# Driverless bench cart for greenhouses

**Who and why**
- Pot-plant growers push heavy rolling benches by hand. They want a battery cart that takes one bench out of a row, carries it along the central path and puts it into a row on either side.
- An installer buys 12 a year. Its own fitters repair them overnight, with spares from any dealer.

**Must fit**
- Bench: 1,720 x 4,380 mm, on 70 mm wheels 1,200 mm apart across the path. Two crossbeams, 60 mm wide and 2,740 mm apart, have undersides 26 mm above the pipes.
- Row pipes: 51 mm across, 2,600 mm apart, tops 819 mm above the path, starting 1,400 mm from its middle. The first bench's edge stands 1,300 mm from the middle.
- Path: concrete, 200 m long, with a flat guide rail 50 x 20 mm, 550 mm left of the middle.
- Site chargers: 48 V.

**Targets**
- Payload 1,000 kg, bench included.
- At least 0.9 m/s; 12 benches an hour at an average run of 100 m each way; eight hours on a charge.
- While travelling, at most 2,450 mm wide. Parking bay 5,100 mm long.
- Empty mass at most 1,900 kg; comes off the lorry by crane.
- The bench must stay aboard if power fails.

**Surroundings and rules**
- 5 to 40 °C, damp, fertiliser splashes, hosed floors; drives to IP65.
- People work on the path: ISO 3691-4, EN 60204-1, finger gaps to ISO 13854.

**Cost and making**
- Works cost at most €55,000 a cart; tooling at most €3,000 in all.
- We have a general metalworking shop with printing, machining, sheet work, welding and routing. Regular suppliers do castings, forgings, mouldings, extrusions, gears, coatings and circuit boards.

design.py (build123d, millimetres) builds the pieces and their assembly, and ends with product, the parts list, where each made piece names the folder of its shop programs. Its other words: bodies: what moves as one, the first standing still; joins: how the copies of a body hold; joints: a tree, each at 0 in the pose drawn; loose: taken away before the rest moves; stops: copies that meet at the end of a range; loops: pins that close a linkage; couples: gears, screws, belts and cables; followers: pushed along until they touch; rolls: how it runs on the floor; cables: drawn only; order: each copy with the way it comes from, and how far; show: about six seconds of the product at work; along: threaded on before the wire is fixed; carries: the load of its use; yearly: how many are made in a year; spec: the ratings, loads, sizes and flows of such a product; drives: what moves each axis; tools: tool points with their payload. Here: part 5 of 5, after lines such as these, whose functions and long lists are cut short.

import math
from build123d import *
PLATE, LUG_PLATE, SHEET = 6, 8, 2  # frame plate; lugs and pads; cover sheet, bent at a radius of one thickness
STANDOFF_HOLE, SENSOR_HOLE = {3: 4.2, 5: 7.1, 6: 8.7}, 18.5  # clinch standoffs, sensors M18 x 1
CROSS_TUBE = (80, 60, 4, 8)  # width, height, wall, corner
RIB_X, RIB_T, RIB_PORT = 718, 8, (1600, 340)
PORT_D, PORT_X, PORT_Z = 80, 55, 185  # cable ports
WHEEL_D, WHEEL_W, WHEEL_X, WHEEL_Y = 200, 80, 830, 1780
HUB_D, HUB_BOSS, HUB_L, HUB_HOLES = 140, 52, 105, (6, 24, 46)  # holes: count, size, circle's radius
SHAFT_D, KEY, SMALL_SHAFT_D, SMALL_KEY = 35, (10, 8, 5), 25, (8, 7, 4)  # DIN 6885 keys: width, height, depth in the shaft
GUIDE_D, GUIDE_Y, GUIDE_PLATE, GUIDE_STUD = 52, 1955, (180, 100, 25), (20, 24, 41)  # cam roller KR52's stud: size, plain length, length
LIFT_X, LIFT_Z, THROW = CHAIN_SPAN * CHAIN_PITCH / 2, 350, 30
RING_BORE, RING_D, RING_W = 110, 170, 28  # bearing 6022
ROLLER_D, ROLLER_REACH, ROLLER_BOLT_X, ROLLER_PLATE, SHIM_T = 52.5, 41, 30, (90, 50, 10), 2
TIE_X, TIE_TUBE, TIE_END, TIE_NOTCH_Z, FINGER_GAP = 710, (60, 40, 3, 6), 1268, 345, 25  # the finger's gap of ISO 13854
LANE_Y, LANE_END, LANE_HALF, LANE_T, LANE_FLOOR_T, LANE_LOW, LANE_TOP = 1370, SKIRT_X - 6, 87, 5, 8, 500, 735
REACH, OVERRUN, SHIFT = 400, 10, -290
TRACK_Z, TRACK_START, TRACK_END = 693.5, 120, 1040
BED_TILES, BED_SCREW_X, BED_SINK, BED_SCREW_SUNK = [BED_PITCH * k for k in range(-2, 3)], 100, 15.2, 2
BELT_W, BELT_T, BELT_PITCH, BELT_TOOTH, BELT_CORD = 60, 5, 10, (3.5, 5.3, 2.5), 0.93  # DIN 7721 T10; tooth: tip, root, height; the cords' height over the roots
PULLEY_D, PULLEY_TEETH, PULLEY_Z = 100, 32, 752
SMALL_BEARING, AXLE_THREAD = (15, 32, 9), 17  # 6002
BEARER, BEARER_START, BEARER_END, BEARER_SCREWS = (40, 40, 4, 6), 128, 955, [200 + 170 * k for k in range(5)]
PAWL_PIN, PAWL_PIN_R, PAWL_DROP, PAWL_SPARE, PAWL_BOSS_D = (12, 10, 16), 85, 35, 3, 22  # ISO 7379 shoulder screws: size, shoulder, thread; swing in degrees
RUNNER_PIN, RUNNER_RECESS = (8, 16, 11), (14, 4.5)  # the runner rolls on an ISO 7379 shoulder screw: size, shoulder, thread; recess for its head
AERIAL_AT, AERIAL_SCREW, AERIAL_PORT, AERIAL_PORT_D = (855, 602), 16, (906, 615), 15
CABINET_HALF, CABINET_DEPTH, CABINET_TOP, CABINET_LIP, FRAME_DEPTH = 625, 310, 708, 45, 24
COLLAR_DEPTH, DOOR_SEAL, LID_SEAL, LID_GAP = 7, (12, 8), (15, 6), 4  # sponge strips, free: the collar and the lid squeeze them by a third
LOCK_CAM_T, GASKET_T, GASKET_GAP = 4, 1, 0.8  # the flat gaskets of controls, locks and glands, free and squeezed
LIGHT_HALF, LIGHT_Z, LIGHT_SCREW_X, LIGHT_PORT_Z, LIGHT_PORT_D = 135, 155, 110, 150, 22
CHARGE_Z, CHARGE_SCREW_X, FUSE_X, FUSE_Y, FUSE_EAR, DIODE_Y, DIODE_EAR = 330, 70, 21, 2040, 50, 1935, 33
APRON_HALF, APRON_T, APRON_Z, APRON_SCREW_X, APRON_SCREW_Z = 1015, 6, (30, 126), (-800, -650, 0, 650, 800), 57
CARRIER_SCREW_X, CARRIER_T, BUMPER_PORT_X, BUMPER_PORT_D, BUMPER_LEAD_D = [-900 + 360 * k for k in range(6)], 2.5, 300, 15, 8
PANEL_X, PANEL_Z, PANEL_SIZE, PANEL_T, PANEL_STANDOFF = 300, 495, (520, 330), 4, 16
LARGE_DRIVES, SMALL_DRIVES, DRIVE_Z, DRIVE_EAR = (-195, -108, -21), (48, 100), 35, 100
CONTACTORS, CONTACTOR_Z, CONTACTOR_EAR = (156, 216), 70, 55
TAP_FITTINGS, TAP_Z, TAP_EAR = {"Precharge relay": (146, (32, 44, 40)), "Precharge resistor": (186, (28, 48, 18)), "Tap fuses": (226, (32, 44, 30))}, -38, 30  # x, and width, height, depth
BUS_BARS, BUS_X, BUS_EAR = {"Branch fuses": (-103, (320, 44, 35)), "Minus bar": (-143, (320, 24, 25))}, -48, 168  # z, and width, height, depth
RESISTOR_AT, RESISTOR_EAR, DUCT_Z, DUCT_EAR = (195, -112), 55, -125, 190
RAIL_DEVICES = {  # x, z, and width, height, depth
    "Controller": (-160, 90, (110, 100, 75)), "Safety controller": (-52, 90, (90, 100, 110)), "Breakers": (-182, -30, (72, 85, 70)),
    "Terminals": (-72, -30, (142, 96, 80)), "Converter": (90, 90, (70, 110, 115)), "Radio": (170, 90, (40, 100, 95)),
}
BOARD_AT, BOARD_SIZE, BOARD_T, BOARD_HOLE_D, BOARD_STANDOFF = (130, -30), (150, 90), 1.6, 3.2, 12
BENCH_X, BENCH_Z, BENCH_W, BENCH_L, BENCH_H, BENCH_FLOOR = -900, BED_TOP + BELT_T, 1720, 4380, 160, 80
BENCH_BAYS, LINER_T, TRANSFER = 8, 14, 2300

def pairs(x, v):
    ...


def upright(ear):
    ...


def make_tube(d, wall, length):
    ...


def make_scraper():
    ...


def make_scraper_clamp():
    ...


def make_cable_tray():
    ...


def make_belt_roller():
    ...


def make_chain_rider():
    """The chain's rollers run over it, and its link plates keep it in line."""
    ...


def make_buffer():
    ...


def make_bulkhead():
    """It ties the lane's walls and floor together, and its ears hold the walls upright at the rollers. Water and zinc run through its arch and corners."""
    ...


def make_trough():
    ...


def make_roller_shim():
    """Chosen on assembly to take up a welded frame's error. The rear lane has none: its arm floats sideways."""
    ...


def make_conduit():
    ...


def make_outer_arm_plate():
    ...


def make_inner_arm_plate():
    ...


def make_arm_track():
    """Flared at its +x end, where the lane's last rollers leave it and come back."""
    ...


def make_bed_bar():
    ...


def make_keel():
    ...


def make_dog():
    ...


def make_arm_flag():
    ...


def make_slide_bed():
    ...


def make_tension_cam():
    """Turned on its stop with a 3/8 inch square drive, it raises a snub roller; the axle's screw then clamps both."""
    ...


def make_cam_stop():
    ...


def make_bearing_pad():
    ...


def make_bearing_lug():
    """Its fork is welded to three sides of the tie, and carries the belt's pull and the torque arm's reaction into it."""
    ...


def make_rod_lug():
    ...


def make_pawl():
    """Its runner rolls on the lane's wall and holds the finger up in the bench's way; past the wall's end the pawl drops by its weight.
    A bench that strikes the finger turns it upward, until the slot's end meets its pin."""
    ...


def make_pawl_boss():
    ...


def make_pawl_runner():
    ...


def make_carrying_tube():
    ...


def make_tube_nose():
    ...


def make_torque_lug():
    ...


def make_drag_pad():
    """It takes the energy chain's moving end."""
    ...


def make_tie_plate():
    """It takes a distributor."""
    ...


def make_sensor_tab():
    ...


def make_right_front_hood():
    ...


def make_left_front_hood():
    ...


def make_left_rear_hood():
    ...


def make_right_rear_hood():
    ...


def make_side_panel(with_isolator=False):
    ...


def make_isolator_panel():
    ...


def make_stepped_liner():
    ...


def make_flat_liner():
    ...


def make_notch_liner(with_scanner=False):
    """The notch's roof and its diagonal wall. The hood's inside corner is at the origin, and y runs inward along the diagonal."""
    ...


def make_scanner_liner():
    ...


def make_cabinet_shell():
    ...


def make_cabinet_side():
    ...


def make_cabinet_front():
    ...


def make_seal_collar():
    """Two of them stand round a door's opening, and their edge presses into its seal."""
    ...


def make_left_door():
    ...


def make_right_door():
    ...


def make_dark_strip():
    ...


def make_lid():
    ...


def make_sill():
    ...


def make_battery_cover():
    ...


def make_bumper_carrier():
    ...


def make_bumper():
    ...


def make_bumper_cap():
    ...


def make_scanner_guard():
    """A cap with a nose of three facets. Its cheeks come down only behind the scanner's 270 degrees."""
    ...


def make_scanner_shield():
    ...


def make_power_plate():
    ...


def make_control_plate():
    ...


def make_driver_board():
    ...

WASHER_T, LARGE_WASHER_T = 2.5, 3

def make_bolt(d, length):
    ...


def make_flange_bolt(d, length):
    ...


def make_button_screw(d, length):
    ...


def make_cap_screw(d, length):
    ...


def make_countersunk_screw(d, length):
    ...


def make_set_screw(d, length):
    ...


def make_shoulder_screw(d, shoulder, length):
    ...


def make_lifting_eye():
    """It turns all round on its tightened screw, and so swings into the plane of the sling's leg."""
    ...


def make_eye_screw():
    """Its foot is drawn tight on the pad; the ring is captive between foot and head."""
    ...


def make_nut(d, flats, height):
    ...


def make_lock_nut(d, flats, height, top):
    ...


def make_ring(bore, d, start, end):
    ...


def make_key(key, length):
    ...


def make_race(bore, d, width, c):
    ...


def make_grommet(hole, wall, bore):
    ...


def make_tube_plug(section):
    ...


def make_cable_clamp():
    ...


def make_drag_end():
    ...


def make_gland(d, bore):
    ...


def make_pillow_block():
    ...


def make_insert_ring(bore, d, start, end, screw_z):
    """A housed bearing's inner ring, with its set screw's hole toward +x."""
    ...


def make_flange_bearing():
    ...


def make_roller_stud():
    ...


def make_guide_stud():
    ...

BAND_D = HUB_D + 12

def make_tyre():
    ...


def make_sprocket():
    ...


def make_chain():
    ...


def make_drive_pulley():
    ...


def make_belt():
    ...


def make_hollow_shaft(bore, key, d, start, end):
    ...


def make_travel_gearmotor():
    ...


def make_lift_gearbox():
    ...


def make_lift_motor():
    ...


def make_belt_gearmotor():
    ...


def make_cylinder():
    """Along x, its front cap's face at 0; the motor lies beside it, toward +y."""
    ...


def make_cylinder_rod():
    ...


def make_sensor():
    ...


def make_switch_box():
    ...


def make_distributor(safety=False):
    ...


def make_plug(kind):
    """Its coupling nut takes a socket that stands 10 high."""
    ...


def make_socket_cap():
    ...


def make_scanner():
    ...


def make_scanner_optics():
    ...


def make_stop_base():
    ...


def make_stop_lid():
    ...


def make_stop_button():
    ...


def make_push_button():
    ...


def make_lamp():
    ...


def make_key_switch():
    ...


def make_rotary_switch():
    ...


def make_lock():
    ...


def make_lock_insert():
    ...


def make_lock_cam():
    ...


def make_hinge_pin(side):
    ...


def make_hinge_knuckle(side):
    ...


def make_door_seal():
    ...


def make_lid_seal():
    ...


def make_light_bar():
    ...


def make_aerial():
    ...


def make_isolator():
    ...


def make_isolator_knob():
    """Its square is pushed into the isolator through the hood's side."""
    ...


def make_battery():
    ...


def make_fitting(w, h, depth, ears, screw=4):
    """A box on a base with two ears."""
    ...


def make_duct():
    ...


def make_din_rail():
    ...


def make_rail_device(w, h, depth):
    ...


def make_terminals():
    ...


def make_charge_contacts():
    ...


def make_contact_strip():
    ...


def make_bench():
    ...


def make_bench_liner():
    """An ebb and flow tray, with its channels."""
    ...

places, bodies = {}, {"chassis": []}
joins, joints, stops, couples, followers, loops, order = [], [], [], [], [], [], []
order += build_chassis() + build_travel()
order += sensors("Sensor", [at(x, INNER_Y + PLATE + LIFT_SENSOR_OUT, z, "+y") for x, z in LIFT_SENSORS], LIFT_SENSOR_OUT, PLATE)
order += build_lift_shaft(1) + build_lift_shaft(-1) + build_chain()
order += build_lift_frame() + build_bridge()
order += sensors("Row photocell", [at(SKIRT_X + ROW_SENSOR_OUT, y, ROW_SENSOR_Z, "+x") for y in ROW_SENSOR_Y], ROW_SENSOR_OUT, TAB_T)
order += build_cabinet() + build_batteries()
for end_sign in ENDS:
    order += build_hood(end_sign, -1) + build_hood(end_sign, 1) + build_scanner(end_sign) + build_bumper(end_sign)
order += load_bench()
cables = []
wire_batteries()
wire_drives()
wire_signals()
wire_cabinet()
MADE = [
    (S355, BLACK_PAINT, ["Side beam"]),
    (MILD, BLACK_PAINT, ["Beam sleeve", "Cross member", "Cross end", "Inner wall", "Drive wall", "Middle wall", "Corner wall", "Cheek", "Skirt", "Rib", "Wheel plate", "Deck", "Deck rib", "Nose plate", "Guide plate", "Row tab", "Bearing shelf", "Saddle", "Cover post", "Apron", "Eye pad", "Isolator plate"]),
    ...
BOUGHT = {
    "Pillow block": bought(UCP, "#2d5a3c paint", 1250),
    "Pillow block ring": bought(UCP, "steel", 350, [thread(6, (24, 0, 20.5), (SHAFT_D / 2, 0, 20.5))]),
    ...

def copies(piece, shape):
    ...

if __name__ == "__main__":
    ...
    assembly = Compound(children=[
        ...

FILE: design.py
        *copies("Torque lug", make_torque_lug()),  # Torque lug
        *copies("Bearing lug", make_bearing_lug()),  # Bearing lug
        *copies("Tie plate", make_tie_plate()),  # Tie plate
        *copies("Sensor tab", make_sensor_tab()),  # Sensor tab
        *copies("Carrying tube", make_carrying_tube()),  # Carrying tube
        *copies("Tube nose", make_tube_nose()),  # Tube nose
        *copies("Bulkhead", make_bulkhead()),  # Bulkhead
        *copies("Trough", make_trough()),  # Trough
        *copies("Drag pad", make_drag_pad()),  # Drag pad
        *copies("Pawl boss", make_pawl_boss()),  # Pawl boss
        *copies("Conduit", make_conduit()),  # Conduit
        *copies("Tension cam", make_tension_cam()),  # Tension cam
        *copies("Power plate", make_power_plate()),  # Power plate
        *copies("Control plate", make_control_plate()),  # Control plate
        *copies("Outer arm plate", make_outer_arm_plate()),  # Outer arm plate
        *copies("Inner arm plate", make_inner_arm_plate()),  # Inner arm plate
        *copies("Bed bar", make_bed_bar()),  # Bed bar
        *copies("Keel", make_keel()),  # Keel
        *copies("Bearing pad", make_bearing_pad()),  # Bearing pad
        *copies("Cam stop", make_cam_stop()),  # Cam stop
        *copies("Dog", make_dog()),  # Dog
        *copies("Arm flag", make_arm_flag()),  # Arm flag
        *copies("Arm track", make_arm_track()),  # Arm track
        *copies("Rod lug", make_rod_lug()),  # Rod lug
        *copies("Belt roller", make_belt_roller()),  # Belt roller
        *copies("Bumper carrier", make_bumper_carrier()),  # Bumper carrier
        *copies("Slide bed", make_slide_bed()),  # Slide bed
        *copies("Buffer", make_buffer()),  # Buffer
        *copies("Scraper", make_scraper()),  # Scraper
        *copies("Chain rider", make_chain_rider()),  # Chain rider
        *copies("Pawl runner", make_pawl_runner()),  # Pawl runner
        *copies("Right front hood", make_right_front_hood()),  # Right front hood
        *copies("Left front hood", make_left_front_hood()),  # Left front hood
        *copies("Right rear hood", make_right_rear_hood()),  # Right rear hood
        *copies("Left rear hood", make_left_rear_hood()),  # Left rear hood
        *copies("Side panel", make_side_panel()),  # Side panel
        *copies("Isolator panel", make_isolator_panel()),  # Isolator panel
        *copies("Stepped liner", make_stepped_liner()),  # Stepped liner
        *copies("Flat liner", make_flat_liner()),  # Flat liner
        *copies("Notch liner", make_notch_liner()),  # Notch liner
        *copies("Lid", make_lid()),  # Lid
        *copies("Sill", make_sill()),  # Sill
        *copies("Battery cover", make_battery_cover()),  # Battery cover
        *copies("Scanner liner", make_scanner_liner()),  # Scanner liner
        *copies("Cabinet shell", make_cabinet_shell()),  # Cabinet shell
        *copies("Cabinet side", make_cabinet_side()),  # Cabinet side
        *copies("Cabinet front", make_cabinet_front()),  # Cabinet front
        *copies("Seal collar", make_seal_collar()),  # Seal collar
        *copies("Left door", make_left_door()),  # Left door
        *copies("Right door", make_right_door()),  # Right door
        *copies("Dark strip", make_dark_strip()),  # Dark strip
        *copies("Cable tray", make_cable_tray()),  # Cable tray
        *copies("Scanner guard", make_scanner_guard()),  # Scanner guard
        *copies("Scanner shield", make_scanner_shield()),  # Scanner shield
        *copies("Scraper clamp", make_scraper_clamp()),  # Scraper clamp
        *copies("Roller shim", make_roller_shim()),  # Roller shim
        *copies("Pawl", make_pawl()),  # Pawl
        *copies("Bumper", make_bumper()),  # Bumper
        *copies("Bumper cap", make_bumper_cap()),  # Bumper cap
        *copies("Driver board", make_driver_board()),  # Driver board
        *copies("Pillow block", make_pillow_block()),  # Pillow block
        *copies("Pillow block ring", make_insert_ring(SHAFT_D, 48, -17.5, 25.4, 20.5)),  # Pillow block ring
        *copies("Flange bearing", make_flange_bearing()),  # Flange bearing
        *copies("Flange bearing ring", make_insert_ring(SMALL_SHAFT_D, 36, 1, 26, 21)),  # Flange bearing ring
        *copies("Tyre band", make_ring(HUB_D, BAND_D, -WHEEL_W / 2, WHEEL_W / 2)),  # Tyre band
        *copies("Tyre", make_tyre()),  # Tyre
        *copies("Guide stud", make_guide_stud()),  # Guide stud
        *copies("Guide roller", make_ring(26.2, GUIDE_D, -24, -1)),  # Guide roller
        *copies("Roller stud", make_roller_stud()),  # Roller stud
        *copies("Combined roller", make_ring(30.2, ROLLER_D, 19, 37)),  # Combined roller
        *copies("Eccentric inner ring", make_race(RING_BORE, 130, RING_W, 1)),  # Eccentric inner ring
        *copies("Eccentric outer ring", make_race(130.2, RING_D, RING_W, 1)),  # Eccentric outer ring
        *copies("Roller inner ring", make_race(SMALL_BEARING[0], 20.4, SMALL_BEARING[2], 0.3)),  # Roller inner ring
        *copies("Roller outer ring", make_race(20.6, SMALL_BEARING[1], SMALL_BEARING[2], 0.3)),  # Roller outer ring
        *copies("Sprocket", make_sprocket()),  # Sprocket
        *copies("Chain", make_chain()),  # Chain
        *copies("Belt", make_belt()),  # Belt
        *copies("Drive pulley", make_drive_pulley()),  # Drive pulley
        *copies("Travel gearmotor", make_travel_gearmotor()),  # Travel gearmotor
        *copies("Travel output", make_hollow_shaft(SHAFT_D, KEY, 55, -82, 73)),  # Travel output
        *copies("Lift gearbox", make_lift_gearbox()),  # Lift gearbox
        *copies("Lift motor", make_lift_motor()),  # Lift motor
        *copies("Lift output", make_hollow_shaft(SHAFT_D, KEY, 55, -64, 55)),  # Lift output
        *copies("Belt gearmotor", make_belt_gearmotor()),  # Belt gearmotor
        *copies("Belt output", make_hollow_shaft(SMALL_SHAFT_D, SMALL_KEY, 42, -76, 64)),  # Belt output
        *copies("Cylinder", make_cylinder()),  # Cylinder
        *copies("Cylinder rod", make_cylinder_rod()),  # Cylinder rod
        *copies("Sensor", make_sensor()),  # Sensor
        *copies("Photocell", make_sensor()),  # Photocell
        *copies("Row photocell", make_sensor()),  # Row photocell
        *copies("Sensor nut", make_nut(18, 24, 5)),  # Sensor nut
        *copies("Switch box", make_switch_box()),  # Switch box
        *copies("Distributor", make_distributor()),  # Distributor
        *copies("Safety distributor", make_distributor(safety=True)),  # Safety distributor
        *copies("Trunk plug", make_plug("Trunk plug")),  # Trunk plug
        *copies("Sensor plug", make_plug("Sensor plug")),  # Sensor plug
        *copies("Motor plug", make_plug("Motor plug")),  # Motor plug
        *copies("Power plug", make_plug("Power plug")),  # Power plug
        *copies("Socket cap", make_socket_cap()),  # Socket cap
        *copies("Bar plug", make_tube_plug(CROSS_TUBE)),  # Bar plug
        *copies("Tie plug", make_tube_plug(TIE_TUBE)),  # Tie plug
        *copies("Bearer plug", make_tube_plug(BEARER)),  # Bearer plug
        *copies("Scanner", make_scanner()),  # Scanner
        *copies("Scanner optics", make_scanner_optics()),  # Scanner optics
        *copies("Contact strip", make_contact_strip()),  # Contact strip
        *copies("Stop base", make_stop_base()),  # Stop base
        *copies("Stop lid", make_stop_lid()),  # Stop lid
        *copies("Stop button", make_stop_button()),  # Stop button
        *copies("Key switch", make_key_switch()),  # Key switch
        *copies("Lamp", make_lamp()),  # Lamp
        *copies("Push button", make_push_button()),  # Push button
        *copies("Rotary switch", make_rotary_switch()),  # Rotary switch
        *copies("Panel nut", make_nut(22, 27, 5)),  # Panel nut
        *copies("Panel gasket", make_ring(22, 29, 0, GASKET_T)),  # Panel gasket
        *copies("Gland gasket", make_ring(20, 24, 0, GASKET_T)),  # Gland gasket
        *copies("Large gland gasket", make_ring(32, 36, 0, GASKET_T)),  # Large gland gasket
        *copies("Lock", make_lock()),  # Lock
        *copies("Lock insert", make_lock_insert()),  # Lock insert
        *copies("Lock cam", make_lock_cam()),  # Lock cam
        *copies("Door seal", make_door_seal()),  # Door seal
        *copies("Lid seal", make_lid_seal()),  # Lid seal
        *copies("Sealing washer M5", make_ring(5.3, 10, 0, 1)),  # Sealing washer M5
        *copies("Left hinge pin", make_hinge_pin(-1)),  # Left hinge pin
        *copies("Right hinge pin", make_hinge_pin(1)),  # Right hinge pin
        *copies("Left hinge knuckle", make_hinge_knuckle(-1)),  # Left hinge knuckle
        *copies("Right hinge knuckle", make_hinge_knuckle(1)),  # Right hinge knuckle
        *copies("Light bar", make_light_bar()),  # Light bar
        *copies("Aerial", make_aerial()),  # Aerial
        *copies("Isolator", make_isolator()),  # Isolator
        *copies("Isolator knob", make_isolator_knob()),  # Isolator knob
        *copies("Battery", make_battery()),  # Battery
        *copies("Main fuse", make_fitting(40, 80, 35, upright(FUSE_EAR), 6)),  # Main fuse
        *copies("Charge fuse", make_fitting(40, 80, 35, upright(FUSE_EAR), 6)),  # Charge fuse
        *copies("Charge diode", make_fitting(50, 36, 30, pairs(DIODE_EAR, 0), 6)),  # Charge diode
        *copies("Cable clamp", make_cable_clamp()),  # Cable clamp
        *copies("Energy chain end", make_drag_end()),  # Energy chain end
        *copies("Charge contacts", make_charge_contacts()),  # Charge contacts
        *copies("Large drive", make_fitting(80, 180, 130, upright(DRIVE_EAR))),  # Large drive
        *copies("Small drive", make_fitting(45, 180, 130, upright(DRIVE_EAR))),  # Small drive
        *copies("Contactor", make_fitting(56, 90, 80, upright(CONTACTOR_EAR))),  # Contactor
        *copies("Brake resistor", make_fitting(94, 50, 40, pairs(RESISTOR_EAR, 0))),  # Brake resistor
        *copies("Precharge relay", make_fitting(*TAP_FITTINGS["Precharge relay"][1], upright(TAP_EAR))),  # Precharge relay
        *copies("Precharge resistor", make_fitting(*TAP_FITTINGS["Precharge resistor"][1], upright(TAP_EAR))),  # Precharge resistor
        *copies("Tap fuses", make_fitting(*TAP_FITTINGS["Tap fuses"][1], upright(TAP_EAR))),  # Tap fuses
        *copies("Branch fuses", make_fitting(*BUS_BARS["Branch fuses"][1], pairs(BUS_EAR, 0))),  # Branch fuses
        *copies("Minus bar", make_fitting(*BUS_BARS["Minus bar"][1], pairs(BUS_EAR, 0))),  # Minus bar
        *copies("Top-hat rail", make_din_rail()),  # Top-hat rail
        *copies("Wiring duct", make_duct()),  # Wiring duct
        *copies("Controller", make_rail_device(*RAIL_DEVICES["Controller"][2])),  # Controller
        *copies("Safety controller", make_rail_device(*RAIL_DEVICES["Safety controller"][2])),  # Safety controller
        *copies("Breakers", make_rail_device(*RAIL_DEVICES["Breakers"][2])),  # Breakers
        *copies("Terminals", make_terminals()),  # Terminals
        *copies("Converter", make_rail_device(*RAIL_DEVICES["Converter"][2])),  # Converter
        *copies("Radio", make_rail_device(*RAIL_DEVICES["Radio"][2])),  # Radio
        *copies("Large gland", make_gland(32, 21)),  # Large gland
        *copies("Large gland nut", make_nut(32, 41, 7)),  # Large gland nut
        *copies("Gland", make_gland(20, 13)),  # Gland
        *copies("Gland nut", make_nut(20, 30, 10)),  # Gland nut
        *copies("Wall grommet", make_grommet(PORT_D, PLATE, 70)),  # Wall grommet
        *copies("Rib grommet", make_grommet(PORT_D, RIB_T, 70)),  # Rib grommet
        *copies("Bumper grommet", make_grommet(BUMPER_PORT_D, PLATE + APRON_T + CARRIER_T, 7)),  # Bumper grommet
        *copies("Light grommet", make_grommet(LIGHT_PORT_D, PLATE, 10)),  # Light grommet
        *copies("Small grommet", make_grommet(AERIAL_PORT_D, SHEET, 7)),  # Small grommet
        *copies("Bench", make_bench()),  # Bench
        *copies("Bench liner", make_bench_liner()),  # Bench liner
        *copies("Eye screw", make_eye_screw()),  # Eye screw
        *copies("Lifting eye", make_lifting_eye()),  # Lifting eye
        *copies("Shoulder screw", make_shoulder_screw(*PAWL_PIN)),  # Shoulder screw
        *copies("Runner screw", make_shoulder_screw(*RUNNER_PIN)),  # Runner screw
        *copies("Washer M12", make_ring(13, 24, 0, WASHER_T)),  # Washer M12
        *copies("Large washer M12", make_ring(13, 37, 0, LARGE_WASHER_T)),  # Large washer M12
        *copies("Lock nut M5", make_lock_nut(5, 8, 4.7, 6.2)),  # Lock nut M5
        *copies("Lock nut M6", make_lock_nut(6, 10, 5.2, 7)),  # Lock nut M6
        *copies("Lock nut M16", make_lock_nut(16, 24, 14.8, 19.6)),  # Lock nut M16
        *copies("Thin nut M20x1.5", make_nut(20, 30, 10)),  # Thin nut M20x1.5
        *copies("Flange bolt M14x35", make_flange_bolt(14, 35)),  # Flange bolt M14x35
        *copies("Standoff M3x12", make_ring(3, STANDOFF_HOLE[3], 0, BOARD_STANDOFF)),  # Standoff M3x12
        *copies("Standoff M5x6", make_ring(5, STANDOFF_HOLE[5], 0, SHEET + LID_GAP)),  # Standoff M5x6
        *copies("Standoff M5x24", make_ring(5, STANDOFF_HOLE[5], 0, FRAME_DEPTH)),  # Standoff M5x24
        *copies("Standoff M6x16", make_ring(6, STANDOFF_HOLE[6], 0, PANEL_STANDOFF)),  # Standoff M6x16
        *copies("Spring pin 12x55", make_tube(12, 2.5, 55)),  # Spring pin 12x55
        *copies("Spring pin 8x40", make_tube(8, 1.5, 40)),  # Spring pin 8x40
        *copies("Key 10x8x70", make_key(KEY, 70)),  # Key 10x8x70
        *copies("Key 10x8x56", make_key(KEY, 56)),  # Key 10x8x56
        *copies("Key 10x8x40", make_key(KEY, 40)),  # Key 10x8x40
        *copies("Key 8x7x70", make_key(SMALL_KEY, 70)),  # Key 8x7x70
        *copies("Key 8x7x50", make_key(SMALL_KEY, 50)),  # Key 8x7x50
        *copies("Bolt M6x12", make_bolt(6, 12)),  # Bolt M6x12
        *copies("Bolt M10x16", make_bolt(10, 16)),  # Bolt M10x16
        *copies("Bolt M10x20", make_bolt(10, 20)),  # Bolt M10x20
        *copies("Bolt M12x25", make_bolt(12, 25)),  # Bolt M12x25
        *copies("Bolt M16x50", make_bolt(16, 50)),  # Bolt M16x50
        *copies("Bolt M16x65", make_bolt(16, 65)),  # Bolt M16x65
        *copies("Bolt M16x120", make_bolt(16, 120)),  # Bolt M16x120
        *copies("Button screw M4x8", make_button_screw(4, 8)),  # Button screw M4x8
        *copies("Button screw M5x8", make_button_screw(5, 8)),  # Button screw M5x8
        *copies("Button screw M5x10", make_button_screw(5, 10)),  # Button screw M5x10
        *copies("Button screw M5x12", make_button_screw(5, 12)),  # Button screw M5x12
        *copies("Button screw M6x8", make_button_screw(6, 8)),  # Button screw M6x8
        *copies("Button screw M6x12", make_button_screw(6, 12)),  # Button screw M6x12
        *copies("Button screw M8x20", make_button_screw(8, 20)),  # Button screw M8x20
        *copies("Cap screw M3x6", make_cap_screw(3, 6)),  # Cap screw M3x6
        *copies("Cap screw M4x8", make_cap_screw(4, 8)),  # Cap screw M4x8
        *copies("Cap screw M4x10", make_cap_screw(4, 10)),  # Cap screw M4x10
        *copies("Cap screw M5x12", make_cap_screw(5, 12)),  # Cap screw M5x12
        *copies("Cap screw M5x16", make_cap_screw(5, 16)),  # Cap screw M5x16
        *copies("Cap screw M6x10", make_cap_screw(6, 10)),  # Cap screw M6x10
        *copies("Cap screw M6x12", make_cap_screw(6, 12)),  # Cap screw M6x12
        *copies("Cap screw M6x16", make_cap_screw(6, 16)),  # Cap screw M6x16
        *copies("Cap screw M6x40", make_cap_screw(6, 40)),  # Cap screw M6x40
        *copies("Cap screw M8x16", make_cap_screw(8, 16)),  # Cap screw M8x16
        *copies("Cap screw M8x20", make_cap_screw(8, 20)),  # Cap screw M8x20
        *copies("Countersunk screw M5x20", make_countersunk_screw(5, 20)),  # Countersunk screw M5x20
        *copies("Set screw M6x6", make_set_screw(6, 6)),  # Set screw M6x6
        *copies("Set screw M8x8", make_set_screw(8, 8)),  # Set screw M8x8
        *copies("Set screw M8x10", make_set_screw(8, 10)),  # Set screw M8x10
        *copies("Set screw M8x12", make_set_screw(8, 12)),  # Set screw M8x12
        *copies("Set screw M8x20", make_set_screw(8, 20)),  # Set screw M8x20
        *copies("Set screw M10x30", make_set_screw(10, 30)),  # Set screw M10x30
    ])

LIFT_STROKE, TRAVEL_RPM, BELT_RPM = 2 * THROW, 95, 57

FEED, DRAW = PULLEY_TEETH * BELT_PITCH / 360, SHIFT - BENCH_X
product = {
    "name": "Greenhouse bench transfer cart",
    "yearly": 12,
    "pieces": {**{name: {"folder": name.lower().replace(" ", "_"), "material": material, "finish": finish} for material, finish, names in MADE for name in names}, **BOUGHT},
    "bodies": bodies,
    "joins": joins,
    "joints": [
        {"name": "lift", "type": "slide", "on": "chassis", "moves": "lift", "at": [0, 0, LANE_LOW], "axis": [0, 0, 1], "range": [-LIFT_STROKE, 0]},
        {"name": "bridge", "type": "slide", "on": "lift", "moves": "bridge", "at": [SHIFT, LANE_Y, TRACK_Z], "axis": [1, 0, 0], "range": [-REACH - OVERRUN - SHIFT, REACH + OVERRUN - SHIFT]},
        {"name": "transfer", "type": "slide", "on": "bridge", "moves": "bench", "at": [BENCH_X, LANE_Y, BENCH_Z], "axis": [1, 0, 0], "range": [DRAW - TRANSFER, DRAW + TRANSFER], "loose": True},  # the bench only lies on the belts, which carry it FEED mm a degree; it leaves where the bridge reaches out, and the pawls stop it elsewhere
        *joints,
    ],
    "stops": stops,
    "followers": followers,
    "loops": loops,
    "couples": [
        {"follows": "left lift shaft", "drive": "right lift shaft", "ratio": 1, "between": ["Sprocket-2", "Sprocket-1"], "belt": "Chain-1"},
        *couples,
    ],
    "rolls": {"along": [0, -1, 0], "wheels": [["front axle", "Tyre-1", "Tyre-2"], ["left rear wheel", "Tyre-3"], ["right rear wheel", "Tyre-4"]], "driven_by": "front axle"},
    "drives": [
        {"joint": "front axle", "by": ["Travel gearmotor-1", "Travel output-1"], "rated": 210, "peak": 400, "speed": 6 * TRAVEL_RPM, "brake": True},
        {"joint": "right lift shaft", "by": ["Lift gearbox-1", "Lift output-1"], "rated": 490, "peak": 750, "speed": 90, "brake": True},
        *[{"joint": "bridge", "by": [f"Cylinder-{k}", f"Cylinder rod-{k}"], "rated": 1500, "peak": 3000, "speed": 150, "brake": True} for k in (1, 2)],
        {"joint": "belt shaft", "by": ["Belt gearmotor-1", "Belt output-1"], "rated": 200, "peak": 260, "speed": 6 * BELT_RPM, "brake": True},
    ],
    "tools": [{"on": "Slide bed-3", "at": [SHIFT, 0, BENCH_Z], "payload_kg": 1000}],  # midway between both belts
    "carries": [{"on": [f"Slide bed-{k + 1}" for k in range(2 * len(BED_TILES))], "newtons": 9810}],
    "cables": cables,
    "order": order,
    "show": [
        {"move": {"belt shaft": DRAW / FEED, "transfer": DRAW}, "seconds": 1.2},
        {"move": {"bridge": -SHIFT}, "seconds": 0.8},
        {"move": {"right lift shaft": 180}, "seconds": 0.8},
        {"move": {"front axle": 720}, "seconds": 1.6},
        {"move": {"bridge": REACH - SHIFT}, "seconds": 0.8},
        {"move": {"right lift shaft": 360}, "seconds": 0.8},
        {"move": {"belt shaft": 2 * DRAW / FEED, "transfer": 2 * DRAW}, "seconds": 1.2},
    ],
    "spec": {
        "grams": 1610000,  # estimated: 1,500 kg empty, and 110 kg of bench
        "volts": 48,
        "work": [{"drive": "right lift shaft", "by": "motor", "out": "lift", "travel": LIFT_STROKE, "newtons": 9810, "rated": 490000}],
    },
}
